Hello,

We are a small firm that builds research robots to order, one customer at a time. A university lab has asked for a social robot to study how older people and children live with one. It is to balance on two wheels, with two arms, hands with separately moving fingers, and a head with an expressive face that isn't human. We expect to build about one a year.

It works indoors on dry floors and ramps up to 1:12. It should keep pace with a slow walker, at 1.2 m/s, and pass a 900 mm clear doorway with its arms down. Its eyes should be 1.0 to 1.35 m above the floor, to face someone seated. Two people lift it into a van, so 45 kg is the limit.

People will touch and bump the arms. Nothing heavier than 2.2 kg may move beyond each shoulder. Each arm should reach 0.55 m from the shoulder, hold 0.2 kg in any position, and wave naturally: every arm joint needs at least 100 degrees a second.

A session lasts 2 hours at a mean 300 W. The lab's charger gives 42 V. The robot must carry the lab's computer (280 x 322 x 24 mm, 2.3 kg, 19 V) and its laser scanner (50 x 50 x 70 mm), looking ahead. One button must stop every drive, and releasing it must start nothing. An attendant is always present.

Material and bought parts should stay under EUR 30,000 a robot, with no tooling to write off. The lab will alter things, so it must come apart with hand tools.

We have lathes, mills, saws, welding, a brake and an electronics bench. Our suppliers cast, mould, forge, cut, print, coat and make circuit boards.

Regards

# The design

**What the limits ask of the drives**

I size at the brief's limits. On a 1:12 ramp, 45 kg pulls back with 45 x 9.81 x 0.083 = 37 N. On a 312 mm tyre that is 37 x 0.156 / 2 = 2.9 N m a wheel. Balancing needs reserve over that, so I take a 150 W motor with a 53:1 gearhead: 7 N m rated, 15 at peak, 540 degrees a second. That gives 9.42 x 0.156 = 1.47 m/s. A 200 mm wheel at the same speed gives only 0.94 m/s, and would put the battery pan on the floor. The 12 1/2 inch pram wheel is also a cheap bought part.

For the arm I assume 2.2 kg centred 0.25 m from the shoulder, and the payload in the palm, 0.52 m out: 5.4 + 1.0 = 6.4 N m. With the elbow bent square, half the arm's mass and the payload load the upper arm's roll axis with 1.1 x 9.81 x 0.15 + 0.2 x 9.81 x 0.305 = 2.2 N m.

**Keeping the motors out of the arms**

The 2.2 kg limit decides the layout. Four gearmotors of 383 g are 1.5 kg; in an arm that I estimate at 1.8 kg without them, they make 3.3 kg. Compact geared joint modules have the same trouble, and eight at some EUR 2,000 would take half the budget. So swing, upper arm roll, elbow and forearm roll get motors in the torso, and 1.6 mm polyethylene ropes in lined sheaths.

The price is friction. Each drum gives 5 N m rated. The swing has a 22.8 mm rope radius against the drum's 12.8, and I allow 28% for sheath and bushes: 5 x 1.78 x 0.72 = 6.4 N m, just what the limit asks. The upper arm's roll sheath bends through more corners and keeps about 48%: 5 x 1.04 x 0.48 = 2.5 N m. At peak the rope pulls 7.5 / 0.0128 = 586 N, under the 800 N of its swaged nipple. No rope is knotted.

Shoulder pitch carries everything, so it has its own 32 mm gearmotor and a 16 to 48 tooth belt, for 12 N m. The belt leaves the shoulder shaft hollow. Eight 4 mm sheaths lie in its 17 mm bore on a 5.6 mm radius: 4.3 mm between centres, and 0.9 mm to the wall. Electric cables go outside, where ropes can't chafe them.

**A torso that holds ropes in line**

Eight motors lie in pairs on four 8 mm plates, between 4 mm front and back plates 120 mm apart. Each motor plate stands 14 mm to the side of the one below. Without that step, each drum would stand straight over the rope adjusters of the plate below, in the way of their sheaths. A bearing bridge on each plate carries the outer ends of both gearhead shafts, which would otherwise take the rope's pull as an overhang.

A welded box would need machining after welding and could not be altered. I use laser-cut 6061 with milled edges, dowels and screws. The back plate is the datum; the front plate slips over two dowels and, once its brace, its screws and the right arm's belt drive are off, comes away by hand. Four rope adjusters a step stand behind a window in the column's side, so the ropes can be set on the built robot.

**Base**

The base is a bolted frame of 30 mm slotted profile, 460 x 240 x 290 mm. A folded box would be lighter, but the lab couldn't move things in it. The battery lies in a folded pan below the axle's height. Ten cells in series match the 42 V charger; 36 V x 20 Ah = 720 Wh, or 2.4 hours at 300 W.

The gearhead's 12 mm shaft should not carry the robot. It drives a 20 mm C45 axle in two 6004 bearings, 24 mm between centres, with the wheel 33 mm beyond the outer one. With half of 45 kg and a threefold shock, 662 N x 33 mm on a 785 mm3 section is 28 MPa. A side push of 220 N at the tyre's foot adds 220 x 156 / 785 = 44 MPa. Together that is 72 MPa, or some 144 with a notch factor of 2 for keyway and bearing seat; normalised C45 bears about 260 in rotating bending.

Twelve drive cards and a balance controller plug into a backplane from the front. To change one, its leads, the ribbon and a keeper bar come off; the other cards stay in place. The stop button opens a contactor and also withdraws an enable signal from every drive, so a welded contact doesn't defeat it. The cards' processors and the arm motors' encoders stay live; the computer must ask before anything restarts.

**Joints, hands and face**

Swivels and forks have leaning rope seats and stop tracks, and forearm frames have servo seats all round; each would take many milling set-ups. At two or four of a kind a year, and with no tooling allowed, I have them sintered in PA12, with the running seats reamed and polymer bushes put in. Arm tubes are turned 6061. Two M5 screws on each side key a fork to its tube, because clamping plastic alone would creep.

Each hand has three fingers and a thumb, with three axes each, and the wrist has two. Fourteen micro servos sit in two rings round the forearm and pull tendons. In the palm they would make the hand too thick. Links are printed in resin for their 1 mm tendon ways. The thumb presses with 0.12 / 0.05 = 2.4 N; at a friction of 0.5 on two sides that holds 2.4 N, against the payload's 2.0. Smoother things need the servo's peak.

For the face I choose three stacked discs rather than a skin: brow and jaw tilt 8 degrees each way, and the eyes slide out 100 mm, roll and have lids. The painted shells are sintered, since a mould would never be paid back. Two bus servos share the neck's pitch. With neck and nod both 30 degrees forward, 2.4 kg at 164 mm asks 3.9 N m of their 4, counting all of the neck as moving. The nod's own servo then holds up to 2.4 x 9.81 x 0.104 = 2.4 N m, over its rated 2 but under its peak of 5, so the controller must limit how long a bow that deep lasts.

**Building and servicing it**

Frame and pan come first, then the shelf with the card cage, then the wheel drives, whose plates close the sides. The torso is built on its back plate, screwed to the deck and set on the base with it. Joints, forearms and hands are built aside, joined by their tubes, then roped and tensioned. The head comes last; each lid's lead is plugged in through a hatch under the upper dome. Screws, plugs and the fingers' pins hold what the lab will want to change; only small items such as the eye stalks are glued.

**Check against the brief**

- Speed: met by rating, 1.47 m/s. Ramp: met in torque, 2.9 of 7 N m. Balancing itself: to be tested.
- Doorway: met. With the arms down and a little forward, clear of the tyres, the forearms' boards span 671 mm, and the tendon loops behind the hands at most about 790.
- Eye height: met, 1,184 mm.
- Mass: my sum is 44 kg (base 7, wheels 7, battery 5, electronics 5, torso 14, arms 3.6, head 2.4), close to the limit even before props, brake and stronger wrist servos are added; to be weighed with them, and whatever exceeds 45 kg must come off, first from the torso's plates.
- Moving arm: about 1.8 kg with the present wrist servos; to be weighed with the stronger ones.
- Touch and bumps: not shown. At peak, pitch presses with 18 / 0.52 = 35 N at the palm; impact, pinching at the forks and the forks' strength have to be worked out and tested.
- Reach: met, 215 + 235 + 88 + 86 = 624 mm.
- Payload: missed as a steady load. Shoulder and elbow hold it by rating, if the sheaths' friction is no more than I allow, though at 2.2 kg the swing needs all of its 6.4 N m; but near the corners of the wrist's range its servos work at their peak, with almost nothing to spare. Before release, each forearm's two wrist servos must give way to stronger ones that steadily hold well over that peak, as the tendons' friction is a guess, and still turn the wrist at 100 degrees a second. They would make the forearm heavier, for which the arm has 2.2 - 1.8 = 0.4 kg left, and their room in the forearm frame and their draw on the arm's 15 A fuse have to be checked.
- Arm joint speed: met by rating; the slowest is pitch, at 120 degrees a second.
- Running time: 2.4 hours by capacity, 2.2 without the last ten minutes, kept for lowering the arms; to be tested. A pack aged below 650 Wh must be replaced.
- Charger: met in voltage, 10 x 4.2 = 42 V; the lab must still confirm that it gives no more than the socket's 5 A. Computer: met, upright behind the torso, 65 W of 19 x 4 = 76. Scanner: met, at the deck's front edge.
- Stop: the button is met in layout; to be tested. A safe stop is missed: with the drives cut the robot cannot stand and the arms sink, so it needs a prop or a tether. I put no brake on the wheels, since a locked wheel would topple it. Before release, the base must get fixed props ahead and behind, with sliding feet a little clear of the floor, that catch the robot as it starts to fall, and a wheel brake that closes only once it rests on them, or it would roll off down a ramp. Their reach and clearance have to be worked out and tested for a stop at 1.2 m/s and on the 1:12 ramp, and their weight, with that of the brake and the stronger wrist servos, comes out of the last kilogram under the limit. None of these changes is in the model yet: it still has the present wrist servos, and no props or wheel brake.
- Cost: not costed; the parts list has to be priced against the EUR 30,000 before release. The rope drive, bought wheels and tool-free processes serve it.
- Hand tools: met for screws, plugs and finger pins; pressed bearings need a puller, and a finger taken off needs new tendons crimped.
- Expression: to be tested with people.

The sheaths' friction is my other doubt. Forearm roll keeps only some 39% of its motor's torque, and a dirty liner would take more. It has to be measured on a roped arm before release, and an axis that falls short needs a stronger gearmotor.

design.py (build123d, millimetres) builds the pieces and their assembly, and ends with product, the parts list, where each made piece names the folder of its shop programs. Its other words: bodies: what moves as one, the first standing still; joins: how the copies of a body hold; joints: a tree, each at 0 in the pose drawn; stops: copies that meet at the end of a range; couples: gears, screws, belts and cables; rolls: how it runs on the floor; cables: drawn only; order: each copy with the way it comes from, and how far; show: about six seconds of the product at work; along: threaded on before the wire is fixed; yearly: how many are made in a year; spec: the ratings, loads, sizes and flows of such a product; drives: what moves each axis; tools: tool points with their payload; balances: it walks, flies, swims or balances. Part 1 of 5:

FILE: design.py
"""A two-wheel balancing social robot with two rope-driven arms and a three-disc head."""

import math
from contextlib import contextmanager

from build123d import *


X, Y, Z, ORIGIN = Vector(1, 0, 0), Vector(0, 1, 0), Vector(0, 0, 1), (0, 0, 0)
BOTH, CUT = (-1, 1), Mode.SUBTRACT
PITCH = {2: 0.4, 2.5: 0.45, 3: 0.5, 4: 0.7, 5: 0.8, 6: 1, 8: 1.25}  # ISO coarse threads
CLEAR = {2: 2.2, 2.5: 2.9, 3: 3.4, 4: 4.5, 5: 5.5, 6: 6.6, 8: 9}
PILOT = {2.2: 1.7, 2.9: 2.3}  # for tapping screws in PA12
SHEET, PCB = 2, 1.6

# Base frame
RAIL, BASE_W, BASE_D, BASE_H, BASE_Z = 30, 460, 240, 290, 97
BASE_TOP, POST_X, POST_Y = BASE_Z + BASE_H, (BASE_W - RAIL) / 2, (BASE_D - RAIL) / 2
LONG_RAIL, SIDE_RAIL = BASE_W - 2 * RAIL, BASE_D - 2 * RAIL
PROFILE_30 = dict(size=RAIL, mouth=8.2, lip=2.2, wide=16.5, floor=6, web=1.6, core=6.8, void=3.6)  # slot 8, M8 core
PROFILE_45 = dict(size=45, mouth=10.2, lip=4.5, wide=20, floor=10, web=2, core=10, void=7.6)  # slot 10
GUSSET, GUSSET_WALL, GUSSET_HOLE = 28, 4.5, 18
PAN_Z, PAN_FLAT, PAN_LIP, PAN_SCREWS = 55, 85, 92, (-186, -60, 60, 186)
BATTERY, STRAP_X, STRAP_W, STRAP_HOLE, PAD_T, PAD_ROOM = (300, 116, 66), 100, 25, 74, 3, 2
BATTERY_STOP_W, BATTERY_STOP_H, BATTERY_STOP_SCREW = 60, 30, (17, 20)
DECK_T, DECK_LEFT, DECK_RIGHT, DECK_SCREWS = 5, -198, 90, {-1: 37, 1: 70}
DECK_TOP, DECK_WAY, DECK_WAY_D, SHELF_WAY_D = BASE_TOP + DECK_T, (-125, 47), 44, 26
SCANNER, SCANNER_Y, HUB_AT = 50, -96, (-135, -50)
HUB_INLET, HUB_INLET_D = (0, 7, 10), 6  # the floor of the 5 V socket in the USB hub's back

# Wheels; lengths along the axle count from the gearhead's face
AXLE_Z, TRACK, TYRE_D, TYRE_W, RIM_D = 156, 538, 312, 55, 203
GEARHEAD_X, DRIVE_T, DRIVE_TOP, DRIVE_SCREWS = 168, 6, 222, (115, 205)
HOUSING_D, HOUSING_L, HOUSING_WALL, FLANGE_D, FLANGE_T, FLANGE_PCD, CAP_T = 50, 74, 6, 76, 6, 63, 3
AXLE_D, WHEEL_BEARING, AXLE_SPACER, AXLE_START, AXLE_END = 20, (20, 42, 12), 12, 11, 111
AXLE_SEAT = HOUSING_L - 2 * WHEEL_BEARING[2] - AXLE_SPACER
HUB_START, HUB_L, HUB_D, HUB_PCD, KEY, KEY_L, KEY_AT = HOUSING_L + AXLE_SPACER, 26, 34, 54, 6, 18, 99
WHEEL_MOTOR = dict(d=42, gear=70, length=160, pilot=22, shaft=12, out=28, key=(4, 20, 1.5), key_end=27, pcd=30, screw=4)  # key: width, length, height over the shaft

# Electronics in the base
SHELF_Z, SHELF_Y, SHELF_TOP, SHELF_SCREW = 192, 88, 220, (55, 208)
CARD_L, CARD_H, CARD_FRONT, GROOVE_Z, GUIDE_L, GUIDE_BACK = 100, 140, -86, 8, 356, 20
CARD_X = [s * (42 + 25 * k) for s in BOTH for k in range(6)]
CARD_PLAY = 0.6  # over a card, for the bent cage and the sintered guides
CARD_TAB, CARD_NOTCH, CARD_SOCKET = 43.2, (9, 6), (9, 50.8, 14)  # for the standard card-edge socket, 2 x 10 at 3.96
CAGE_X, CAGE_H, CAGE_FOOT = 183, CARD_H + 2 * GROOVE_Z + CARD_PLAY, 22
CAGE_MID, GUIDE_SCREW_X, GUIDE_SCREW_Y, CAGE_SCREW_Y = SHELF_Z + CAGE_H / 2, 104.5, (-72, 6), (-70, 4)
BACKPLANE_H, BACKPLANE_Y = 154, CAGE_H / 2 - 6
POWER_BOARD, POWER_AT, POWER_HOLES, POWER_SPACER = (130, 66), (-15, 303), [(x, y) for x in (-23, 57) for y in (-27, 27)], 25
CARD_PLUGS = {"motor": 20, "test": 46, "bus": 103, "sensor": 125, "wheel": 40, "encoder": 62, "pack": 13, "balance USB": 28, "limbs USB": 68}  # heights on the cards' front edges
BACKPLANE_PLUGS = {"18 V": (-168, 36), "neck": (-146, 60), "right arm": (-120, 60), "head": (-84, 60), "6 V": (-48, 40), "inertial": (0, 56), "stop": (24, 60), "42 V": (54, 56),
                   "left arm": (96, 60), "5 V": (150, 40)}  # on its back
POWER_PLUGS = {"in": (-57, -14), "cards": (-57, 14), "18 V": (-42, -14), "6 V": (-42, 14)}  # on its inner face
MODULE_Y, MODULE_SCREW = 57, 18
MODULES = {"Converter 18 V": (-150, 74, 56, 34), "Converter 6 V": (-68, 74, 56, 34), "Inertial unit": (0, 38, 50, 22), "Contactor": (48, 40, 50, 46),
           "Main fuse": (90, 36, 56, 24), "Converter logic": (150, 74, 56, 34)}  # x, width, depth, height

# Torso
FOOT, FOOT_T, FOOT_SCREWS = (170, 140), 10, (10, 40)
COLUMN_Z, COLUMN_X, COLUMN_T, PLATE_T, INNER = DECK_TOP + FOOT_T, 73, 8, 4, 60
CHEST_X, CHEST_Z, CHEST_TOP, SHOULDER_Z, LID_T, LID_TAB = 145, 742, 892, 835, 6, 30
SIDE_X, SIDE_SCREWS = COLUMN_X - 2 - COLUMN_T, (430, 575, 720)
STEP_X, STEP_Z, STEP_IN, STEP_UP, STEP_T, STEP_BELOW, STEP_ABOVE, STEP_SCREWS = 4, 436, 14, 76, 8, 34, 36, (0, 26)
STEPS = [(STEP_X - STEP_IN * k, STEP_Z + STEP_UP * k) for k in range(4)]
MOTOR_Y, DRUM_OFF, DRUM_W, DRUM_D, DRUM_CORE, DRUM_LANE, DRUM_SCREW, ROPE = 34, 10, 12, 32, 24, 6.5, 6, 1.6
DRUM_ANCHORS, DRUM_CHORD, DRUM_SEAT = {-1: 3.2, 1: 9.2}, 8, 2  # each rope's cross hole: along the drum, off its axis, and its nipple's seat past the middle
NIPPLE_L, SMALL_NIPPLE, LARGE_NIPPLE = 8, 4, 8  # the small one bears on aluminium, the large one on nylon
DRUM_R = (DRUM_CORE + ROPE) / 2
ROPE_MOTOR = dict(d=32, gear=38, length=105, pilot=20, shaft=8, out=28, key=(3, 14, 1.2), key_end=22, pcd=26, screw=3)
SHOULDER_MOTOR = dict(ROPE_MOTOR, gear=50, length=142)
DRUM_BEARING, BRIDGE_L, BRIDGE_W, BRIDGE_TOP, BRIDGE_PIN, BRIDGE_SCREW = (8, 16, 5), 94, 30, 29, 10, 9
EYELET_L, EYELET_W, EYELET_T, EYELET_SCREWS = 108, 20, 12, (-MOTOR_Y, 0, MOTOR_Y)
ROPE_ADJUSTER = dict(thread=6, length=20, head=8, hexagon=True, high=8, socket=4.1, bore=2.2, out=7)  # out: from guide to head, at mid travel
SIDE_WINDOW = (90, 52, 42)  # width, height, and its middle over a step's motors
SHEATH_RISER, SHEATH_JOIN = (46, 50, 715), 130  # each arm's sheaths rise in a corner of the column to here, and join it this far over their motors
SHEATH_BIGHT = {-1: (46, -50, 795), 1: (-34, 22, 786)}  # their slack lies in a bight on the far side of the chest
DOWEL, DOWEL_L, DOWEL_HOLE, STEP_DOWEL, SIDE_DOWEL, WALL_DOWEL = 4, 10, 8, -20, 500, 767
DOWEL_SLIP, DOWEL_SLOT = DOWEL + 0.05, (7, DOWEL + 0.2)
TIE_X, TIE_D, CHEST_SLOT = 14, 10, (38, 812, 852)
WALL_T, WALL_X, WALL_SCREWS, WALL_TOP_SCREW, WALL_WINDOW = 10, (71, 140), (756, 846), 45, (84, 33, 772)
SHOULDER_BEARING, WALL_BORE, SHAFT_START, COLLAR_W = (25, 37, 7), 33, 57, 8
STOP_PIN, STOP_R, PULLEY_PIN_L, WALL_PIN_L, PINION_BEARING = 8, 29, 32, 16, (17, 35, 10)
BELT_X, BELT_W, BELT_SLOT, BIG_TEETH, SMALL_TEETH, PULLEY_SCREW_X = 107, 16, (22, 787, 879), 48, 16, 91  # AT5 belt
BOX_X, BOX_Y, BOX_H, BOX_WALL, BOX_FACE, BOX_PLATE_T, BOX_PLATE_X, BOX_SIGHT = 68, 140, 70, 5, 90, 3, 65, 38
PINION_Y, PINION_Z = 107.5, 803
ARM_RUN, HEAD_RUN, HEAD_APART, SENSOR_BESIDE, HOLDER, HOLDER_Z = (96, 52), (-36, 46), 3, 4.5, 13, (750, 797)  # x, y of the cables that rise into the chest, and their holders
BRACE_FOOT, BRACE_HEAD, BRACE_W, BRACE_T, BRACE_END = (-30, 414), (37, 697), 20, 6, 9
BRACE_RUN = math.dist(BRACE_FOOT, BRACE_HEAD)
COMPUTER, COMPUTER_AT, COMPUTER_SCREW = (280, 24, 322), (8, 83), 50
COMPUTER_TOP = DECK_TOP + COMPUTER[2]
BRACKET_W, BRACKET_SPOTS = 78, [(s * 32, 729) for s in BOTH]
PANEL_X, PANEL_W, PANEL_OUT, PANEL_HALF, STOP_X, SWITCH_X, SWITCH_UP = -105, 82, 46, 29, -14, 24, 13

# Arms; a joint's origin is its pivot, z runs down the arm and it bends toward x
SHOULDER_X, UPPER_ARM, FOREARM = 288, 215, 235
TUBE_D, FORK_L, FORK_FLOOR, SOCKET_D, SOCKET_L = 26, 137, 80, 38, 36
FORK_SCREW, FORK_SCREWS, FORK_SEAT = 5, (112, 127), 18.5  # two rows of two key each fork to its tube
TUBE_FIT, RUN_OUT = TUBE_D - 0.03, 3  # in a reamed socket, which has a groove at its floor for the reamer
FORK_ROWS = [(-100, 40, 38, 17), (-95, 48, 44, 15), (-78, 49, 47, 16), (-50, 50, 53, 16), (-25, 52, 55, 14), (-4, 54, 55, 12)]  # z, thick, wide, corner
FLOOR_TOP, FLOOR_BORE, SLIT_END, WINDOW_END = -74, 18, -70, -60  # the fork is solid between its slit and its windows
FORK_ROOM = [(FLOOR_TOP, 24, 25, 10), (-62, 30, 32, 11), (-42, 38, 41, 10), (-12, 45, 42, 6)]
HEAD_D, CHEEK, FORK_WINDOW, CLAMP_X, CLAMP_Z, CLAMP_Y = 62, 28, 22, 17.5, (-91, -79), 15
BARREL_D, BARREL_W, BARREL_CORE, BARREL_GROOVE, NECK_D, NECK_L = 56, 42, 44, 18.7, 32, 33
LUG_R, LUG_H, LUG_ANGLE = (17, 22), 2.5, 16  # the pivot's end stops
CAP_D, CAP_H, CAP_SPIGOT, JOURNAL, CAP_SCREWS, SENSOR_AT = 44, 3.5, 16, 12, (13.5, 16), (0, 13)
MAGNET_BORE, MAGNET_D, MAGNET_T = 18, 2 * SENSOR_AT[1], 3  # the ring's rim runs under the Hall sensor
SPINDLE_D, SPINDLE_BORE, SPINDLE_TAIL, SLEEVE_D, SLEEVE_Z, SLEEVE_L, SLEEVE_SCREW = 20, 14, 24, 36, 34, 34, 52
ROLL_D, ROLL_CORE, ROLL_W, ROLL_Z, ROLL_LANE, ROLL_SCREW, ROLL_FLAT = 30, 25, 13, -22, -12.2, -17.5, 14.7
END_PLAY, PIVOT_BUSH_L, ROLL_BUSH_L, ROLL_NOTCH = 0.3, 8, 10, 10.6
GROOVE_W, GROOVE_ARC, GROOVE_END, ANCHOR_LEAN, ANCHOR_ARC = 2.2, 270, 30, 14, 40  # a pivot rope's groove, and its last stretch to the nipple
PIVOT_R, ROLL_R = (BARREL_CORE + ROPE) / 2, (ROLL_CORE + ROPE) / 2
SHEATH, FERRULE_D, FERRULE_L, FERRULE_NOSE, PIVOT_SEAT, ROLL_SEAT, ROLL_LEAN = 4, 6, 8, 2, (11, 15, -46), 14, 15
SHAFT_LANE, TUBE_LANE, LANES = 5.6, 2.9, {"forearm roll": 22.5, "swing": 67.5, "arm roll": 112.5, "elbow": 157.5}  # radii and angles of the sheaths in the bores
SHEATH_FRICTION, SHEATH_BENDS = 0.07, {"swing": 200, "arm roll": 540, "elbow": 550, "forearm roll": 710}  # polyethylene rope in a PTFE liner; degrees
PIVOT_RANGE, ROLL_RANGE, PITCH_RANGE = (-60, 120), (-90, 90), (-60, 170)
BOARD_D, BOARD_Z, BOARD_GAP, BOARD_POSTS = 95, 90, 12, 27
HEADER_R, HEADER_OFF, HAND_PLUGS = 41, 13, {"supply": (35.5, 64), "link": (35.5, 270), "sensor": (40, 13)}  # radius and angle on a hand board
SERVO_R, SERVO_RINGS, SERVO_COUNT, SERVO_TAB, HORN_X, HORN_Z, HORN_CORE = 33, (130, 166), 7, 14, 4, 10.5, 9
WRIST_HORN_CORE, HORN_TOP, HORN_SCREW = 10.5, 12.5, 11
HORN_R, WRIST_HORN_R = HORN_CORE / 2 + 0.5, WRIST_HORN_CORE / 2 + 0.5  # to the tendon's middle
TENDON_HOLE, TENDON_SOCKET, CRIMP_POCKET, SEAT_BACK, SEAT_DEEP, FLEXOR_LEAN, THUMB_LEAN = 1, 1.9, 2.4, 13.5, 3, 29, (10, 30, 0)
TENDON_GROOVE, TENDON_WAY = 6.4, (5.4, 2.45)  # the sheaths of later joints pass either side of a joint's own tendons
TENDON_ADJUSTER = dict(thread=3, length=7, head=4.5, hexagon=False, high=4, socket=TENDON_SOCKET, bore=TENDON_HOLE, out=2)
DOME_D, DOME_Z, DOME_H, DOME_HOLES, DOME_SCREWS, DOME_SEAT = 86, 184, 19, 37, 23, 3.5
DOME_RIM, DOME_APART = (3.5, 9.5), 4  # the solid rim that takes the sheaths, and half the angle between a pair
WRIST_BASE, CROSS_D, EAR_T, WRIST_W, WRIST_RANGE, PIN = FOREARM - DOME_Z - DOME_H, 22, 4, 12, 40, 3
EAR = CROSS_D / 2 + 0.2
WRIST_LEVER, WRIST_LUG, LUG_Z = (EAR + EAR_T / 2, 8.5), (8, 4.5), (26, 30)  # x, y of the wrist's tendons on the palm and in their lugs, which leaves each a lever on both stops
LUG_WINDOW = 14  # the way under each lug for its two sheaths
CROSS_HUB, CROSS_BAND, WRIST_STOP = 12, 7, 13  # the ears' ends meet a face this far from the wrist's centre
PALM_ROWS = [(16, 30, 24, 8), (26, 28, 40, 11), (40, 26, 58, 11), (58, 23, 68, 10), (79, 17, 68, 7)]
PALM_ROOM = [(23, 19, 20, 6), (36, 19, 26, 7), (48, 18, 30, 7), (60, 16, 54, 6), (72, 12, 58, 4)]
KNUCKLE, FINGER_PITCH, FINGER_W, FINGER_T, TONGUE = 88, 24, 18, 15, 8
LINKS, THUMB_AT, THUMB_BASE = (36, 26, 24), (13, 24, 38), 20
ARM_POSE = {"right": dict(swing=62, roll=72, elbow=77, twist=-86, wrist=(0, 22), finger=(52, 54, 32), thumb=(15, 38, 32)),
            "left": dict(swing=62, roll=-75, elbow=66, twist=80, wrist=(-3, -14), finger=(52, 48, 55), thumb=(20, 50, 10))}

# Neck
BEAM, BEAM_L, BEAM_SCREWS, NECK_PLATE, NECK_PLATE_T, NECK_SCREWS = 45, 244, 45, (196, 70), 3, 85
NECK_Y, NECK_Z, TURN_Z, NOD_Z, NECK_TIES, CHEEK_W, HEAD_TURN = 20, 960, 1028, 1080, 37, 30, -6
NECK_SERVO = dict(w=40, back=13, length=61, h=41, horn=26, face=24, pcd=18, screw=3, rows=(-5, 10, 40), across=12)
DISC_SERVO = dict(w=35.6, back=11.3, length=50.6, h=35.5, horn=22, face=21, pcd=16, screw=2.5, rows=(6, 32), across=10)

# Head; its origin is the middle disc's centre
HEAD_AHEAD, HEAD_UP, DISC_R, DISC_RIM, DISC_HALF, SHELL, TRAY_R = 35, 100, 118, 20, 27, 2.2, 101
DOME_R, DOME_BASE, DOME_TOP, FLOOR_R, FLOOR_T, LIP_Y, DISC_AXIS, DISC_TILT = 92, 39, 93, 88, 2.5, -82, 52, 8
EYE_X, EYE_Y, EYE_Z, EYE_D, LID_D, EYE_FLAT, EYE_STROKE, NOSE_Z = 54, -94, 4, 37, 41, 15.5, 100, -4.5
SKELETON_Z, HEAD_POSTS, CAMERA_Y, CAMERA_SCREW, SPEAKER_Y = -19, [(x, y) for x in (-84, 84) for y in (-28, 28)], -101, 12, 76
STALK_D, STALK_BORE, STALK_START, STALK_END, STALK_KEY, CARRIAGE_Y, FADER_X, FADER_SCREWS = 8, 6, 13, 43, 5, 57, EYE_X - HORN_X, (-60, 60)
NOSE_SEAM = (0.8, 0.5, 12)  # width, depth, and the height at which it ends
LID_PLUG, HEAD_HATCH, HEAD_HATCH_AT = (4, 2.8), (46, 46), (41, 1)  # JST SH, 3 poles; an opening under the upper dome on each side
DOME_LUG, DOME_LUG_Y, DOME_LUG_Z, NOD_SPACER = 42, 64, 47, 30
HEAD_BOARD, HEAD_BOARD_Y, HEAD_BOARD_SCREW, HEAD_SPACER, SPEAKER_SCREW = (58, 56), -25, 25, 8, 22
HEAD_PLUGS = {"supply": (-9, 23), "computer": (9, 23), "camera": (0, -24), "speaker": (0, 14), "roll": (23, 24), "lid": (23, 18), "fader": (21, 11)}  # the last three on each side


# ---------------------------------------------------------------- features
def frame(at, z=Z, x=None):
    return Location(Plane(at, x_dir=x, z_dir=z))


def spot(place, at=ORIGIN):
    return (place * Pos(*at)).position


def facing(place, way=Z):
    return spot(place, way) - place.position


def polar(r, degrees, *z):
    return (r * math.cos(math.radians(degrees)), r * math.sin(math.radians(degrees)), *z)


def circle_of(pcd, count, *z, start=45):
    return [polar(pcd / 2, start + 360 * k / count, *z) for k in range(count)]


def block(x, y, z, mode=Mode.ADD):
    """A box between pairs of coordinates; a single number is a width about zero."""
    spans = [sorted(v) if isinstance(v, tuple) else (-v / 2, v / 2) for v in (x, y, z)]
    with Locations(tuple(a for a, b in spans)):
        Box(*(b - a for a, b in spans), align=Align.MIN, mode=mode)


def rods(spots, along, d, length, mode=Mode.ADD):
    with Locations(*[frame(at, along) for at in spots]):
        Cylinder(d / 2, length, align=(Align.CENTER, Align.CENTER, Align.MIN), mode=mode)


def turned(corners, mode=Mode.ADD):
    """A revolve about z through corners (z, diameter)."""
    with BuildSketch(Plane.XZ) as half:
        Polygon(*[(d / 2, z) for z, d in corners], align=None)
    revolve(half.sketch, Axis.Z, mode=mode)


def lathe_shape(outside, inside=None):
    turned(outside + (inside or [(outside[0][0], 0), (outside[-1][0], 0)])[::-1])


def grooves(places, width, core, over):
    for z in places:
        turned([(z - width / 2, core), (z + width / 2, core), (z + width / 2, over), (z - width / 2, over)], CUT)


def prism(plane, corners, length, both=False, mode=Mode.ADD):
    with BuildSketch(plane) as outline:
        Polygon(*corners, align=None)
    extrude(outline.sketch, length, dir=plane.z_dir, both=both, mode=mode)


def sector(plane, radii, angles, length, mode=Mode.ADD):
    with BuildSketch(plane) as outline:
        with BuildLine():
            for r in radii:
                ThreePointArc(*[polar(r, a) for a in (angles[0], sum(angles) / 2, angles[1])])
            for a in angles:
                Line(*[polar(r, a) for r in radii])
        make_face()
    extrude(outline.sketch, length, dir=plane.z_dir, mode=mode)


def lofted(rows, mode=Mode.ADD):
    sections = []
    for z, thick, wide, corner in rows:
        with BuildSketch(Plane.XY.offset(z)) as row:
            RectangleRounded(thick, wide, corner)
        sections.append(row.sketch)
    loft(sections, mode=mode)


def folded(path, width, sheet=SHEET):
    """Sheet along a centre line in xz, bent on an inside radius of one thickness."""
    with BuildSketch(Plane.XZ) as strip:
        with BuildLine():
            FilletPolyline(*path, radius=1.5 * sheet)
        trace(line_width=sheet)
    extrude(strip.sketch, width / 2, both=True)


def pierce(spots, d):
    with Locations(*spots):
        Circle(d / 2, mode=CUT)


def windows(spots, w, h, corner):
    with Locations(*spots):
        RectangleRounded(w, h, corner, mode=CUT)


def slots(spots, length, w, angle=90):
    with Locations(*spots):
        SlotOverall(length, w, rotation=angle, mode=CUT)


def holes(spots, along, d, depth, **more):
    return [dict(at=tuple(at), along=tuple(along), d=d, depth=depth, **more) for at in spots]


def tapped(spots, along, size, depth, through=False):
    return holes(spots, along, round(size - PITCH[size] + 0.01, 1), depth + (0 if through else 3 * PITCH[size]), tap=size, tap_depth=depth, through=through)


def sunk(spots, along, size, depth):
    """Clearance holes countersunk for ISO 10642."""
    return holes(spots, along, CLEAR[size], depth, countersink=round(2.24 * size + 0.03, 1), through=True)


def reamed(spots, along, d, depth, through=True):
    return holes(spots, along, round(d - 0.2, 1), depth, ream=d, countersink=round(d + 0.6, 1), through=through)


def drill(table):
    tools = []
    for hole in table:
        plane = Plane(hole["at"], z_dir=hole["along"])
        tools.append(Solid.make_cylinder(hole.get("ream", hole["d"]) / 2, hole["depth"], plane))
        if "tap" in hole:
            tools.append(Solid.make_cylinder(hole["tap"] / 2, hole["tap_depth"], plane))
        if "countersink" in hole:
            tools.append(Solid.make_cone(hole["countersink"] / 2, 0, hole["countersink"] / 2, plane))
        if "point" in hole:
            tools.append(Solid.make_cone(hole["d"] / 2, 0, 0.3 * hole["d"], plane.offset(hole["depth"])))
    add(tools, mode=CUT)


def threads(table):
    """The tapped holes of a bought part."""
    return [{"male": False, "d": h["d"], "pitch": PITCH[h["d"]], "from": h["at"], "to": tuple(Vector(h["at"]) + Vector(h["along"]) * h["depth"])} for h in table]


# ---------------------------------------------------------------- standard parts
BUTTON_HEAD = {2.5: (4.7, 1.4), 3: (5.7, 1.65), 4: (7.6, 2.2), 5: (9.5, 2.75), 6: (10.5, 3.3), 8: (14, 4.4)}
CAP_HEAD, PAN_HEAD, NUT = {2: 3.8, 3: 5.5, 4: 7, 5: 8.5}, {2.2: (4.2, 1.8), 2.9: (5.5, 2.4)}, {3: (5.5, 2.4), 4: (7, 3.2), 6: (10, 3)}
HEX_KEY = {"Cap": {2: 1.5, 3: 2.5, 4: 3, 5: 4}, "Button": {2.5: 1.5, 3: 2, 4: 2.5, 5: 3, 6: 4, 8: 5}, "Sunk": {3: 2, 4: 2.5}, "Set": {3: 1.5, 4: 2}}


def hexagon(across, z, height, mode=Mode.ADD):
    prism(Plane.XY.offset(z), circle_of(across / math.cos(math.pi / 6), 6, start=0), height, mode=mode)


def make_screw(kind, d, length):
    with BuildPart() as screw:
        shank = [(-length, d), (0, d)]
        if kind == "Button":
            across, top = BUTTON_HEAD[d]
            lathe_shape(shank + [(0, across), (0.2 * top, across), (0.65 * top, 0.75 * across), (top, 0.42 * across)])
        elif kind == "Cap":
            top = d
            lathe_shape(shank + [(0, CAP_HEAD[d]), (top, CAP_HEAD[d])])
        elif kind == "Sunk":
            top = 0
            lathe_shape([(-length, d), (-0.62 * d, d), (0, 2.24 * d)])
        elif kind == "Tapping":
            across, top = PAN_HEAD[d]
            lathe_shape([(-length, 0.2 * d), (0.8 * d - length, d), (0, d), (0, across), (0.55 * top, across), (top, 0.65 * across)])
        else:
            top = 0
            lathe_shape(shank)
        hexagon(HEX_KEY[kind][d] if kind in HEX_KEY else 0.5 * d, top, -0.35 * d, CUT)
    return screw.part


def make_nut(d):
    with BuildPart() as nut:
        hexagon(NUT[d][0], 0, NUT[d][1])
        rods([ORIGIN], Z, d, NUT[d][1], CUT)
    return nut.part


def make_ring(bore, outside, width):
    with BuildPart() as ring:
        turned([(0, bore), (0, outside), (width, outside), (width, bore)])
    return ring.part


def make_pin(d, length):
    """One end is knurled."""
    with BuildPart() as pin:
        lathe_shape([(0, d - 0.4), (0.2, d), (length - 3.8, d), (length - 3.5, d + 0.08), (length - 0.4, d + 0.08), (length, d - 0.4)])
    return pin.part


def make_dowel(d, length):
    """ISO 2338 m6."""
    with BuildPart() as dowel:
        lathe_shape([(0, 0.8 * d), (d / 10, d + 0.01), (length - d / 10, d + 0.01), (length, 0.8 * d)])
    return dowel.part


def make_adjuster(size):
    """A hollow screw whose head takes a sheath's end."""
    d, length, high, bore = size["thread"], size["length"], size["high"], size["bore"]
    with BuildPart() as adjuster:
        rods([ORIGIN], -Z, d, length)
        if size["hexagon"]:
            hexagon(size["head"], 0, high)
        else:
            rods([ORIGIN], Z, size["head"], high)
        turned([(-length, 0), (-length, bore + d / 4), (d / 3 - length, bore), (0.3 * high, bore), (0.3 * high, size["socket"]), (high, size["socket"]), (high, 0)], CUT)
    return adjuster.part


def make_nipple(d):
    """A brass sleeve, swaged on its rope."""
    with BuildPart() as nipple:
        lathe_shape([(0, d - 0.8), (0.4, d), (NIPPLE_L - 0.4, d), (NIPPLE_L, d - 0.8)], [(0, ROPE), (NIPPLE_L, ROPE)])
    return nipple.part


DOG_SCREWS = {3: (3, 1, 2), 6: (9, 3, 3.9)}  # ISO 4028: the thread's length, the point's length and diameter


def make_dog_screw(d):
    threaded, point, across = DOG_SCREWS[d]
    with BuildPart() as screw:
        lathe_shape([(-threaded - point, across), (-threaded, across), (-threaded, d), (0, d)])
        hexagon(d / 2, 0, -0.6 * d, CUT)
    return screw.part


def make_grommet(hole=10, plate=PLATE_T, bore=5):
    with BuildPart() as grommet:
        lathe_shape([(-3, hole - 0.5), (-1, hole + 0.8), (0, hole + 0.8), (0, hole), (plate, hole), (plate, hole + 3), (plate + 2, hole + 3)], [(-3, bore), (plate + 2, bore)])
    return grommet.part


def make_cable_holder(*strands):
    """A self-adhesive mount, its tie drawn tight round two cables, each given as (x, height, diameter)."""
    centres, thin = [Vector(x, height) for x, height, d in strands], min(d for x, height, d in strands)
    middle = (centres[0] + centres[1]) / 2
    with BuildPart() as holder:
        Box(HOLDER, HOLDER, 1.5, align=(Align.CENTER, Align.CENTER, Align.MIN))
        with BuildSketch(Plane.XZ):
            Rectangle(4, middle.Y, align=(Align.CENTER, Align.MIN))
            for band, mode in ((2, Mode.ADD), (0, CUT)):
                SlotCenterPoint(middle, centres[0], thin + band, mode=mode)
                for centre, (x, height, d) in zip(centres, strands):
                    with Locations(centre):
                        Circle((d + band) / 2, mode=mode)
        extrude(amount=1.25, both=True)
    return holder.part


def make_spacer(length):
    """M3 hexagon spacer with a stud below and a thread above."""
    with BuildPart() as spacer:
        hexagon(5.5, 0, length)
        rods([ORIGIN], -Z, 3, 6)
        rods([(0, 0, length)], -Z, 3, 8, CUT)
    return spacer.part


def make_neck_tie():
    with BuildPart() as tie:
        hexagon(5.5, 0, NECK_SERVO["w"])
        drill(NECK_TIE_HOLES)
    return tie.part


NECK_TIE_HOLES = holes([ORIGIN], Z, 3, 10) + holes([(0, 0, NECK_SERVO["w"])], -Z, 3, 10)


def make_slot_nut(profile):
    neck, body, lip = profile["mouth"] / 2 - 0.2, profile["wide"] / 2 - 1.2, profile["lip"]
    half = [(neck, -1), (neck, -lip), (body, -lip), (body, -lip - 2.8), (body - 2, -lip - 5)]
    with BuildPart() as nut:
        prism(Plane.YZ, half + [(-y, z) for y, z in half[::-1]], 8, both=True)
        rods([ORIGIN], -Z, 6, 12, CUT)
    return nut.part


def motor_holes(motor):
    return holes(circle_of(motor["pcd"], 4, 0), -Z, motor["screw"], 2 * motor["screw"] + 1)


def make_gearmotor(motor):
    """Planetary gearhead, motor and encoder."""
    d, gear, tail = motor["d"], motor["gear"], motor["length"]
    with BuildPart() as case:
        lathe_shape([(-tail, d - 4), (1 - tail, d - 2), (14 - tail, d - 2), (14 - tail, d - 6), (16 - tail, d - 6), (16 - tail, d - 2), (-gear - 2, d - 2),
                     (-gear - 2, d - 4), (-gear, d - 4), (-gear, d), (-0.5, d), (0, d - 1), (0, motor["pilot"] - 0.04), (2, motor["pilot"] - 0.04)])
        rods([(0, 0, 2)], -Z, motor["shaft"] + 0.1, 14.1, CUT)
        drill(motor_holes(motor))
    return case.part


def make_motor_shaft(motor):
    """With its key, DIN 6885 A."""
    r, (width, length, height) = motor["shaft"] / 2, motor["key"]
    with BuildPart() as shaft:
        lathe_shape([(-12, 2 * r - 0.02), (motor["out"] - 0.5, 2 * r - 0.02), (motor["out"], 2 * r - 1)])
        with BuildSketch(Plane((0, 0, motor["key_end"] - length / 2), x_dir=Z, z_dir=X)):
            SlotOverall(length, width - 0.04)
        extrude(amount=r + height)
    return shaft.part


# ---------------------------------------------------------------- base frame
def profile_outline(size, mouth, lip, wide, floor, web, core, void):
    """Corners of a slotted profile, and of its four voids."""
    h = size / 2
    half = [(floor - web, floor), (wide / 2, wide / 2 + web), (wide / 2, h - lip), (mouth / 2, h - lip), (mouth / 2, h - 0.5), (mouth / 2 + 0.5, h), (h - 1.5, h), (h - 0.4, h - 0.4)]
    side = [(-x, y) for x, y in half[-2::-1]] + half
    near, far = h - 1.6 - void, h - 1.6
    quarters = lambda corners: [[((x, y), (y, -x), (-x, -y), (-y, x))[k] for x, y in corners] for k in range(4)]
    return sum(quarters(side), []), quarters([(near, near), (far, near), (far, far), (near, far)])


def profile_length(profile, length):
    outline, voids = profile_outline(**profile)
    with BuildSketch() as section:
        Polygon(*outline, align=None)
        for void in voids:
            Polygon(*void, align=None, mode=CUT)
        Circle(profile["core"] / 2, mode=CUT)
    extrude(section.sketch, length)


# Ways for a 5 mm hexagon key to the side rails' centre screws
POST_HOLES = holes([(0, -PROFILE_30["floor"], z) for z in (RAIL / 2, BASE_H - RAIL / 2)], Y, 7, 2 * PROFILE_30["floor"], through=True)
SIDE_RAIL_HOLES = tapped([ORIGIN], Z, 8, 22) + tapped([(0, 0, SIDE_RAIL)], -Z, 8, 22)


def make_post():
    with BuildPart() as post:
        profile_length(PROFILE_30, BASE_H)
        drill(POST_HOLES)
    return post.part


def make_long_rail():
    with BuildPart() as rail:
        profile_length(PROFILE_30, LONG_RAIL)
    return rail.part


def make_side_rail():
    with BuildPart() as rail:
        profile_length(PROFILE_30, SIDE_RAIL)
        drill(SIDE_RAIL_HOLES)
    return rail.part


GUSSET_HOLES = holes([(GUSSET_HOLE, GUSSET_WALL, 0)], -Y, CLEAR[6], GUSSET_WALL) + holes([(GUSSET_WALL, GUSSET_HOLE, 0)], -X, CLEAR[6], GUSSET_WALL)


def make_gusset():
    with BuildPart() as gusset:
        prism(Plane.XY, [(0, 0), (GUSSET, 0), (GUSSET, GUSSET_WALL), (GUSSET_WALL, GUSSET), (0, GUSSET)], GUSSET / 2, both=True)
        block((GUSSET_WALL, GUSSET), (GUSSET_WALL, GUSSET), GUSSET - 6, CUT)
        drill(GUSSET_HOLES)
    return gusset.part


# Bent pieces: the sheet's centre line. The pan's x runs fore and aft.
PAN_PATH = [(-PAN_LIP, BASE_Z - 1), (-BASE_D / 2 - 2, BASE_Z - 1), (-PAN_FLAT, PAN_Z + 1), (PAN_FLAT, PAN_Z + 1), (BASE_D / 2 + 2, BASE_Z - 1), (PAN_LIP, BASE_Z - 1)]
PAN_HOLES = holes([(s * POST_Y, y, BASE_Z - SHEET) for s in BOTH for y in PAN_SCREWS], Z, CLEAR[6], SHEET)
PAN_STRAP_HOLES = holes([(s * STRAP_HOLE, t * STRAP_X, PAN_Z) for s in BOTH for t in BOTH], Z, CLEAR[4], SHEET)
BATTERY_END = BATTERY[0] / 2 + 0.2
PAN_STOP_HOLES = holes([(s * BATTERY_STOP_SCREW[1], t * (BATTERY_END + BATTERY_STOP_SCREW[0]), PAN_Z) for s in BOTH for t in BOTH], Z, CLEAR[4], SHEET)
BATTERY_STOP_PATH = [(1, BATTERY_STOP_H), (1, 1), (BATTERY_STOP_SCREW[0] + 8, 1)]
STRAP_TOP = BATTERY[2] + PAD_ROOM + 1
STRAP_PATH = [(-STRAP_HOLE - 7, 1), (-BATTERY[1] / 2 - 2.5, 1), (-BATTERY[1] / 2 - 2.5, STRAP_TOP), (BATTERY[1] / 2 + 2.5, STRAP_TOP), (BATTERY[1] / 2 + 2.5, 1), (STRAP_HOLE + 7, 1)]


def make_belly_pan():
    with BuildPart() as pan:
        folded(PAN_PATH, BASE_W)
        drill(PAN_HOLES + PAN_STRAP_HOLES + PAN_STOP_HOLES)
        for s in BOTH:  # ways through the slopes for the screws
            low, high = (Vector(s * x, 0, z) for x, z in PAN_PATH[3:5])
            up = (high - low).normalized()
            with BuildSketch(Plane(low + up * ((POST_Y - PAN_FLAT) / abs(up.X)), x_dir=up, z_dir=up.cross(Y))):
                with Locations(*[(0, y) for y in PAN_SCREWS]):
                    SlotOverall(20, 12)
            extrude(amount=SHEET, both=True, mode=CUT)
    return pan.part


def make_battery_strap():
    with BuildPart() as strap:
        folded(STRAP_PATH, STRAP_W)
        rods([(s * STRAP_HOLE, 0, 0) for s in BOTH], Z, CLEAR[4], SHEET, CUT)
    return strap.part


def make_battery_stop():
    with BuildPart() as stop:
        folded(BATTERY_STOP_PATH, BATTERY_STOP_W)
        rods([(BATTERY_STOP_SCREW[0], s * BATTERY_STOP_SCREW[1], 0) for s in BOTH], Z, CLEAR[4], SHEET, CUT)
    return stop.part


def make_battery_pad():
    """The strap squeezes it by a third, and so clamps the battery."""
    with BuildPart() as pad:
        block(STRAP_W, BATTERY[1] - 10, (0, PAD_T))
    return pad.part


def make_battery():
    with BuildPart() as battery:
        block(*BATTERY[:2], (0, BATTERY[2]))
        fillet(battery.edges(), 3)
        block((BATTERY[0] / 2, BATTERY[0] / 2 + 8), (25, 45), (40, 52))  # XT60 socket
    return battery.part


DRIVE_PLATE_HOLES = tapped([(x, y + AXLE_Z, DRIVE_T) for x, y in circle_of(FLANGE_PCD, 4)], -Z, 5, DRIVE_T, through=True)
DRIVE_POST_SPOTS = [(s * POST_Y, z) for s in BOTH for z in DRIVE_SCREWS]
DRIVE_SHELF_SPOTS = [(s * SHELF_SCREW[0], SHELF_SCREW[1]) for s in BOTH]


def make_drive_plate():
    half = [(PAN_FLAT, PAN_Z), (BASE_D / 2, BASE_Z - 4), (BASE_D / 2, DRIVE_TOP)]
    with BuildPart() as plate:
        with BuildSketch() as outline:
            Polygon(*half, *[(-x, y) for x, y in half[::-1]], align=None)
            fillet(outline.vertices(), 4)
            pierce([(0, AXLE_Z)], HOUSING_D + 0.3)
            pierce(DRIVE_POST_SPOTS, CLEAR[6])
            pierce(DRIVE_SHELF_SPOTS, CLEAR[4])
            windows([(s * 68, AXLE_Z + 3) for s in BOTH], 38, 56, 8)
        extrude(amount=DRIVE_T)
        drill(DRIVE_PLATE_HOLES)
    return plate.part


FOOT_SPOTS = [(x, s * y) for x, y in zip((STEP_X + STEP_T / 2, SIDE_X + COLUMN_T / 2), FOOT_SCREWS) for s in BOTH]
DECK_RAIL_SPOTS = [(t * DECK_SCREWS[s], s * POST_Y) for s in BOTH for t in BOTH]
SCANNER_SPOTS, HUB_SPOTS = [(s * 20, s * 18) for s in BOTH], [(s * 12, 0) for s in BOTH]
COMPUTER_SPOTS = [(COMPUTER_AT[0] + s * COMPUTER_SCREW, COMPUTER_AT[1]) for s in BOTH]
DECK_HOLES = sunk([(x, y + SCANNER_Y, 0) for x, y in SCANNER_SPOTS], Z, 3, DECK_T)


def make_deck():
    inner, edge = SIDE_RAIL / 2 - 2, BASE_D / 2
    with BuildPart() as deck:
        with BuildSketch() as outline:
            Polygon((DECK_LEFT, -inner), (-48, -inner), (-48, -edge - 1), (48, -edge - 1), (48, -inner), (DECK_RIGHT, -inner), (DECK_RIGHT, edge),
                    (-DECK_RIGHT, edge), (-DECK_RIGHT, inner), (DECK_LEFT, inner), align=None)
            fillet(outline.vertices(), 4)
            pierce(DECK_RAIL_SPOTS, CLEAR[6])
            pierce(FOOT_SPOTS, CLEAR[5])
            pierce(COMPUTER_SPOTS + [(x + HUB_AT[0], y + HUB_AT[1]) for x, y in HUB_SPOTS], CLEAR[4])
            pierce([DECK_WAY], DECK_WAY_D)
            windows([(38, 0)], 34, 60, 8)  # cables into the column
        extrude(amount=DECK_T)
        drill(DECK_HOLES)
    return deck.part


SCANNER_HOLES = holes([(*at, 0) for at in SCANNER_SPOTS], Z, 3, 7)
HUB_HOLES = holes([(*at, 0) for at in HUB_SPOTS], Z, 4, 7)


def make_scanner():
    with BuildPart() as scanner:
        block(SCANNER, SCANNER, (0, 40))
        fillet(scanner.edges().filter_by(Axis.Z), 3)
        lathe_shape([(40, 44), (43, 44), (43, 40), (62, 37), (62, 39), (68, 38), (70, 34)])
        block(26, (-SCANNER / 2, 0.5 - SCANNER / 2), (24, 34), CUT)
        drill(SCANNER_HOLES)
    return scanner.part


def make_usb_hub():
    with BuildPart() as hub:
        lofted([(0, 36, 20, 8), (14, 47, 25, 11), (38, 46, 25, 11), (56, 34, 18, 8)])
        for x in (-9, 9):  # sockets
            block((x - 6, x + 6), (-14, -6), (14, 19), CUT)
        rods([HUB_INLET], Y, HUB_INLET_D, 10, CUT)
        drill(HUB_HOLES)
    return hub.part


# ---------------------------------------------------------------- wheel drives
HOUSING_OUT = [(0, HOUSING_D - 2), (1, HOUSING_D), (HOUSING_L - FLANGE_T, HOUSING_D), (HOUSING_L - FLANGE_T, FLANGE_D), (HOUSING_L, FLANGE_D)]
HOUSING_IN = [(0, WHEEL_MOTOR["pilot"]), (HOUSING_WALL, WHEEL_MOTOR["pilot"]), (HOUSING_WALL, 38), (AXLE_SEAT, 38), (AXLE_SEAT, WHEEL_BEARING[1]),
              (HOUSING_L - 0.5, WHEEL_BEARING[1]), (HOUSING_L, WHEEL_BEARING[1] + 1)]
HOUSING_HOLES = holes(circle_of(WHEEL_MOTOR["pcd"], 4, 0), Z, CLEAR[4], HOUSING_WALL, through=True) + holes(circle_of(FLANGE_PCD, 4, HOUSING_L), -Z, CLEAR[5], FLANGE_T, through=True)
AXLE_OUT = [(AXLE_START, 25), (AXLE_START + 0.5, 26), (AXLE_SEAT, 26), (AXLE_SEAT, AXLE_D + 0.01), (HOUSING_L + 1, AXLE_D + 0.01), (HOUSING_L + 2, AXLE_D - 0.02),
            (AXLE_END - 1, AXLE_D - 0.02), (AXLE_END, AXLE_D - 2)]
AXLE_HOLES = holes([(0, 0, AXLE_START)], Z, 11.8, 21, ream=WHEEL_MOTOR["shaft"], countersink=13) + tapped([(0, 0, AXLE_END)], -Z, 8, 17)
AXLE_KEYWAY = (5, WHEEL_MOTOR["out"] - 2)  # its floor, and the centre of its round end
AXLE_SPACER_OUT, AXLE_SPACER_IN = [(0, 26), (AXLE_SPACER, 26)], [(0, AXLE_D + 0.2), (AXLE_SPACER - 0.5, AXLE_D + 0.2), (AXLE_SPACER, AXLE_D + 1.2)]
HUB_OUT = [(0, 68), (FLANGE_T, 68), (FLANGE_T, HUB_D - 0.1), (HUB_L - 1, HUB_D - 0.1), (HUB_L, HUB_D - 2.1)]
HUB_IN, HUB_KEYWAY = [(0, AXLE_D + 1), (0.5, AXLE_D), (HUB_L, AXLE_D)], AXLE_D / 2 + 2.8  # DIN 6885
WHEEL_HUB_HOLES = holes(circle_of(HUB_PCD, 5, 0, start=0), Z, CLEAR[5], FLANGE_T, through=True)
RIM_FACE, KEY_SEAT = GEARHEAD_X + HUB_START + FLANGE_T - TRACK / 2, AXLE_D / 2 - 3.5
RIM_HOLES = holes(circle_of(HUB_PCD, 5, RIM_FACE, start=0), Z, 5, 13)

def make_axle_housing():
    with BuildPart() as housing:
        lathe_shape(HOUSING_OUT, HOUSING_IN)
        drill(HOUSING_HOLES)
    return housing.part


def make_bearing_cap():
    with BuildPart() as cap:
        with BuildSketch():
            Circle(FLANGE_D / 2)
            pierce([(0, 0)], 36)
            pierce(circle_of(FLANGE_PCD, 4), CLEAR[5])
        extrude(amount=CAP_T)
    return cap.part


def make_axle():
    with BuildPart() as axle:
        lathe_shape(AXLE_OUT)
        with BuildSketch(Plane((KEY_SEAT, 0, KEY_AT), x_dir=Z, z_dir=X)):
            SlotOverall(KEY_L, KEY)
        extrude(amount=KEY, mode=CUT)
        with BuildSketch(Plane((AXLE_KEYWAY[0], 0, 0), x_dir=Z, z_dir=X)):  # through the socket's wall, for the gearhead's key
            SlotCenterToCenter(2 * AXLE_KEYWAY[1], WHEEL_MOTOR["key"][0])
        extrude(amount=AXLE_D, mode=CUT)
        drill(AXLE_HOLES)
    return axle.part


def make_axle_spacer():
    with BuildPart() as spacer:
        lathe_shape(AXLE_SPACER_OUT, AXLE_SPACER_IN)
    return spacer.part


def make_key():
    with BuildPart() as key:
        with BuildSketch():
            SlotOverall(KEY_L, KEY)
        extrude(amount=KEY)
    return key.part


def make_wheel_hub():
    with BuildPart() as hub:
        lathe_shape(HUB_OUT, HUB_IN)
        block((0, HUB_KEYWAY), KEY, (0, HUB_L), CUT)
        drill(WHEEL_HUB_HOLES)
    return hub.part


def make_rim():
    """A pram wheel with five twin spokes, for a 12 1/2 x 2 1/4 tyre (ETRTO 57-203)."""
    with BuildPart() as rim:
        for s in BOTH:
            with BuildSketch(Plane.XY.offset(-14)):
                with PolarLocations(0, 5):
                    Polygon((25, s * 1.5), (98, s * 5), (97, s * 17), (25, s * 16), align=None)
            extrude(amount=36)
        with BuildSketch(Plane.XZ) as dish:
            with BuildLine():
                ThreePointArc((0, 17), (62, 21), (104, 12))
                Polyline((104, 12), (104, 30), (0, 30), (0, 17))
            make_face()
            Polygon((0, -20), (104, -20), (104, -6), (40, RIM_FACE), (0, RIM_FACE), align=None)
        revolve(axis=Axis.Z, mode=CUT)
        turned([(-20, 202), (-20, 216), (-17, 216), (-17, RIM_D), (17, RIM_D), (17, 216), (20, 216), (20, 202), (9, 190), (-9, 190)])
        lathe_shape([(RIM_FACE, 76), (12, 72), (22, 52)])
        rods([(0, 0, RIM_FACE)], Z, HUB_D, 40, CUT)
        drill(RIM_HOLES)
    return rim.part


def make_tyre():
    r, w = TYRE_D / 2, TYRE_W / 2
    with BuildPart() as tyre:
        with BuildSketch(Plane.XZ):
            with Locations((r - w - 1, 0)):
                Ellipse(w + 1, w)
            with Locations((RIM_D / 2 + 7, 0)):
                Rectangle(14, 34)
            with Locations((108 - 20, 17 + 10), (108 - 20, -17 - 10)):
                Rectangle(40, 20, mode=CUT)
            with Locations((RIM_D / 4, 0)):
                Rectangle(RIM_D / 2, TYRE_W, mode=CUT)
            for z in (-15, -5, 5, 15):  # tread
                with Locations((r - w - 1 + (w + 1) * math.sqrt(1 - (z / w) ** 2), z)):
                    Rectangle(4, 1.8, mode=CUT)
        revolve(axis=Axis.Z)
        for s in BOTH:  # shoulder blocks
            with Locations((0, 0, s * 22)), PolarLocations(r - 9, 48, start_angle=s * 2):
                with Locations(Rot(0, -s * 52, 0)):
                    Box(9, 2, 13, mode=CUT)
    return tyre.part


def make_hub_cap():
    with BuildPart() as cap:
        turned([(-5, 30), (-5, HUB_D - 1), (-4, HUB_D + 0.08), (0, HUB_D + 0.08), (0, 46), (2, 44), (4, 30), (5, 0), (2, 0), (1, 30)])
    return cap.part


# ---------------------------------------------------------------- card cage and boards
SHELF_PATH = [(1 - BASE_W / 2, SHELF_TOP), (1 - BASE_W / 2, SHELF_Z - 1), (BASE_W / 2 - 1, SHELF_Z - 1), (BASE_W / 2 - 1, SHELF_TOP)]
GUIDE_SPOTS = [(s * GUIDE_SCREW_X, y) for s in BOTH for y in GUIDE_SCREW_Y]
CAGE_SPOTS = [(s * (CAGE_X + CAGE_FOOT - 7), y) for s in BOTH for y in CAGE_SCREW_Y]
CAGE_Y, CAGE_D = (CARD_FRONT + GUIDE_BACK) / 2, GUIDE_BACK - CARD_FRONT
CAGE_PATH = [(-CAGE_X - CAGE_FOOT, 1), (-CAGE_X - 1, 1), (-CAGE_X - 1, CAGE_H + 1), (CAGE_X + 1, CAGE_H + 1), (CAGE_X + 1, 1), (CAGE_X + CAGE_FOOT, 1)]
MODULE_HOLES = holes([(0, s * MODULE_SCREW, 0) for s in BOTH], Z, 4, 8)
GUIDE_HOLES = holes([(*at, 0) for at in GUIDE_SPOTS], Z, PILOT[2.9], 9)
GUIDE_BACK_HOLES = holes([(s * x, GUIDE_BACK, 6) for s in BOTH for x in (21, 154.5)], -Y, PILOT[2.9], 10)
GUIDE_FRONT_HOLES = holes([(s * 154.5, CARD_FRONT, 6) for s in BOTH], Y, PILOT[2.9], 10)
BACKPLANE_SPOTS = [(h["at"][0], s * BACKPLANE_Y) for h in GUIDE_BACK_HOLES for s in BOTH]
BACKPLANE_PEGS = [(BACKPLANE_PLUGS["6 V"][0] + s * 8, BACKPLANE_PLUGS["6 V"][1] + 3.2) for s in BOTH]  # of the 6 V header, a Molex Mega-Fit
SHELF_WAY = (205, 55)


def make_shelf():
    with BuildPart() as shelf:
        folded(SHELF_PATH, 2 * SHELF_Y)
        rods([(-BASE_W / 2, *at) for at in DRIVE_SHELF_SPOTS], X, CLEAR[4], BASE_W, CUT)
        rods([(*at, SHELF_Z) for at in GUIDE_SPOTS], -Z, CLEAR[3], SHEET, CUT)
        rods([(*at, SHELF_Z) for at in CAGE_SPOTS + [(m[0], MODULE_Y + s * MODULE_SCREW) for m in MODULES.values() for s in BOTH]], -Z, CLEAR[4], SHEET, CUT)
        rods([(*SHELF_WAY, SHELF_Z)], -Z, SHELF_WAY_D, SHEET, CUT)
    return shelf.part


def make_card_cage():
    with BuildPart() as cage:
        folded(CAGE_PATH, CAGE_D)
        rods([(x, y - CAGE_Y, 0) for x, y in CAGE_SPOTS], Z, CLEAR[4], SHEET, CUT)
        rods([(x, y - CAGE_Y, CAGE_H) for x, y in GUIDE_SPOTS], Z, CLEAR[3], SHEET, CUT)
        rods([(-CAGE_X, POWER_AT[0] - x - CAGE_Y, POWER_AT[1] + y - SHELF_Z) for x, y in POWER_HOLES], -X, CLEAR[3], SHEET, CUT)
        with BuildSketch(Plane.XY.offset(CAGE_H)):  # air from the cards
            with GridLocations(116, 0, 3, 1):
                RectangleRounded(104, 60, 6)
        extrude(amount=SHEET, mode=CUT)
    return cage.part


def make_card_guide():
    with BuildPart() as guide:
        for y in (CARD_FRONT, GUIDE_BACK - 20):
            block(GUIDE_L, (y, y + 20), (0, 4))
        with Locations(*[(x, CAGE_Y, 0) for x in CARD_X + [0]]):
            Box(6, CAGE_D, GROOVE_Z + 3, align=(Align.CENTER, Align.CENTER, Align.MIN))
        with Locations(*[(x, CARD_FRONT + CARD_L / 2, GROOVE_Z) for x in CARD_X + [0]]):
            Box(PCB + 0.4, CARD_L, 3, align=(Align.CENTER, Align.CENTER, Align.MIN), mode=CUT)
        rods([h["at"] for h in GUIDE_HOLES], Z, 8, 11)
        with Locations(*[(h["at"][0], h["at"][1] + 6 * h["along"][1], 5.5) for h in GUIDE_BACK_HOLES + GUIDE_FRONT_HOLES]):
            Box(9, 12, 11)
        drill(GUIDE_HOLES + GUIDE_BACK_HOLES + GUIDE_FRONT_HOLES)
    return guide.part


def make_card_keeper():
    with BuildPart() as keeper:
        with BuildSketch():
            with Locations((0, 7.5)):
                RectangleRounded(GUIDE_L, 14, 2)
            pierce([(h["at"][0], h["at"][2]) for h in GUIDE_FRONT_HOLES], CLEAR[3])
        extrude(amount=SHEET)
    return keeper.part


def make_card():
    """The outline of every card; two notches pass the socket's end walls."""
    deep, wide = CARD_NOTCH
    with BuildPart() as card:
        with BuildSketch():
            Rectangle(CARD_L, CARD_H, align=Align.MIN)
            windows([(CARD_L, CARD_H / 2 + s * (CARD_TAB + wide) / 2) for s in BOTH], 2 * deep, wide, 1)
        extrude(amount=PCB)
    return card.part


def make_motor_card():
    return make_card()


def make_wheel_amplifier():
    return make_card()


def make_balance_controller():
    return make_card()


def make_backplane():
    with BuildPart() as board:
        with BuildSketch():
            Rectangle(GUIDE_L, BACKPLANE_H)
            pierce(BACKPLANE_SPOTS, 3.2)
            pierce(BACKPLANE_PEGS, 3)
        extrude(amount=PCB)
    return board.part


def make_card_socket():
    wide, long, high = CARD_SOCKET
    with BuildPart() as socket:
        block(wide, long, (0, high))
        block(PCB + 0.2, CARD_TAB + 0.4, (GUIDE_BACK - CARD_FRONT - CARD_L - 0.4, high), CUT)
    return socket.part


def make_power_board():
    with BuildPart() as board:
        with BuildSketch():
            Rectangle(*POWER_BOARD)
            pierce(POWER_HOLES, 3.2)
        extrude(amount=PCB)
    return board.part


def make_module(name):
    x, width, depth, height = MODULES[name]
    with BuildPart() as module:
        block(width, depth, (0, height))
        chamfer(module.edges().filter_by(Axis.Z), 2)
        if name.startswith("Converter"):
            with Locations((0, 6, height)), GridLocations(9, 0, 7, 1):
                Box(5, depth - 12, 20, mode=CUT)
        block(width - 10, (2 - depth / 2, 11 - depth / 2), (height, height + 6))  # terminals
        drill(MODULE_HOLES)
    return module.part


# ---------------------------------------------------------------- torso
STEP_SPOTS = [(x + STEP_T / 2, z + up) for x, z in STEPS for up in STEP_SCREWS]
SIDE_SPOTS = [(SIDE_X + COLUMN_T / 2, z) for z in SIDE_SCREWS]
TIE_SPOTS = [(s * TIE_X, SHOULDER_Z) for s in BOTH]
WALL_SPOTS = {s: [(s * x, z) for x in WALL_X for z in WALL_SCREWS] for s in BOTH}
CHEST_WAY = (28, 756)
UNDER_BRACE = STEP_SPOTS[2:4]
# Each member has one dowel in a round hole of the back plate, and each wall a second in a slot. The front plate has one hole and one slot in all.
BACK_DOWELS = [(x + STEP_T / 2, z + STEP_DOWEL) for x, z in STEPS] + [(SIDE_X + COLUMN_T / 2, SIDE_DOWEL)] + [(s * x, SHOULDER_Z) for s in BOTH for x in WALL_X]
TORSO_PLATE_HOLES = tapped([(*at, PLATE_T) for at in (BRACE_FOOT, BRACE_HEAD)], -Z, 4, PLATE_T, through=True) + sunk([(*at, PLATE_T) for at in UNDER_BRACE], -Z, 4, PLATE_T)
BACK_DOWEL_HOLES = reamed([(*at, PLATE_T) for at in BACK_DOWELS], -Z, DOWEL_SLIP, PLATE_T)
BACK_BRACKET_HOLES = tapped([(*at, PLATE_T) for at in BRACKET_SPOTS], -Z, 4, PLATE_T, through=True)


def belt_slots(sides):
    width, low, high = BELT_SLOT
    slots([(s * BELT_X, (low + high) / 2) for s in sides], high - low, width)


def torso_outline():
    """What the front and the back of chest and column share."""
    stairs = [corner for x, z in STEPS for corner in ((x - 2, max(z - STEP_BELOW, COLUMN_Z + 20)), (x - 2, z - STEP_BELOW + STEP_UP))]
    with BuildSketch() as outline:
        Polygon((COLUMN_X, COLUMN_Z), (-46, COLUMN_Z), (-46, stairs[0][1]), *stairs, (-62, stairs[-1][1]), (-62, CHEST_Z), (-CHEST_X, CHEST_Z), (-CHEST_X, CHEST_TOP),
                (CHEST_X, CHEST_TOP), (CHEST_X, CHEST_Z), (COLUMN_X, CHEST_Z), align=None)
        fillet(outline.vertices(), 2)
        with Locations((0, CHEST_TOP)):
            Rectangle(2 * LID_TAB + 0.4, 2 * LID_T, mode=CUT)
        pierce([at for at in STEP_SPOTS if at not in UNDER_BRACE] + SIDE_SPOTS + TIE_SPOTS + WALL_SPOTS[-1] + WALL_SPOTS[1], CLEAR[4])
        pierce([(s * TIE_X, 811) for s in BOTH] + [(0, 771)], 7)
        pierce([(s * CHEST_WAY[0], CHEST_WAY[1]) for s in BOTH], 10)
        slots([(s * CHEST_SLOT[0], sum(CHEST_SLOT[1:]) / 2) for s in BOTH], CHEST_SLOT[2] - CHEST_SLOT[1], CLEAR[6])
        slots([(41, z + 17) for x, z in STEPS[1:3]], 26, 13)
        belt_slots(BOTH)
    return outline.sketch


def make_torso_plate():
    """The front of chest and column."""
    shared = torso_outline()
    with BuildPart() as plate:
        with BuildSketch():
            add(shared)
            pierce([(s * 4, 738) for s in BOTH], 4)
            pierce([(WALL_X[0], SHOULDER_Z)], DOWEL_SLOT[1])
            slots([(-WALL_X[0], SHOULDER_Z)], *DOWEL_SLOT, angle=0)
        extrude(amount=PLATE_T)
        drill(TORSO_PLATE_HOLES)
    return plate.part


def make_back_plate():
    """The datum of the torso: all that stands between the plates is located from it."""
    shared = torso_outline()
    with BuildPart() as plate:
        with BuildSketch():
            add(shared)
            pierce(UNDER_BRACE, CLEAR[4])
            slots([(s * x, WALL_DOWEL) for s in BOTH for x in WALL_X], *DOWEL_SLOT)
        extrude(amount=PLATE_T)
        drill(BACK_DOWEL_HOLES + BACK_BRACKET_HOLES)
    return plate.part


def edge_holes(screws, dowels, thickness, sides=(1,)):
    """M4 in both milled edges of a plate that stands between front and back, and dowel holes in the back one, or in both."""
    return ([hole for s in BOTH for hole in tapped([(s * INNER, y, thickness / 2) for y in screws], -s * X, 4, 10)]
            + [hole for s in sides for hole in reamed([(s * INNER, y, thickness / 2) for y in dowels], -s * X, DOWEL, DOWEL_HOLE, through=False)])


BRIDGE_PINS, BRIDGE_SCREWS = [(s * BRIDGE_PIN, -s * BRIDGE_PIN) for s in BOTH], [(s * BRIDGE_SCREW, s * BRIDGE_SCREW) for s in BOTH]
BRIDGE_UNDER, BRIDGE_SEAT = DRUM_OFF + DRUM_W + 0.5, DRUM_BEARING[1] - 0.01  # M7, for a 688
BRIDGE_PIN_HOLES = holes([(*at, STEP_T) for at in BRIDGE_PINS], Z, DOWEL - 0.2, BRIDGE_TOP - STEP_T, ream=DOWEL, through=True)
BRIDGE_SCREW_HOLES = holes([(*at, STEP_T) for at in BRIDGE_SCREWS], Z, CLEAR[4], BRIDGE_TOP - STEP_T, through=True)
STEP_EDGE_HOLES, SIDE_EDGE_HOLES = edge_holes(STEP_SCREWS, [STEP_DOWEL], STEP_T), edge_holes(SIDE_SCREWS, [SIDE_DOWEL], COLUMN_T)
WALL_EDGE_HOLES = edge_holes([z - SHOULDER_Z for z in WALL_SCREWS], [WALL_DOWEL - SHOULDER_Z, 0], WALL_T, BOTH)
EYELET_UP = STEP_ABOVE - EYELET_T / 2
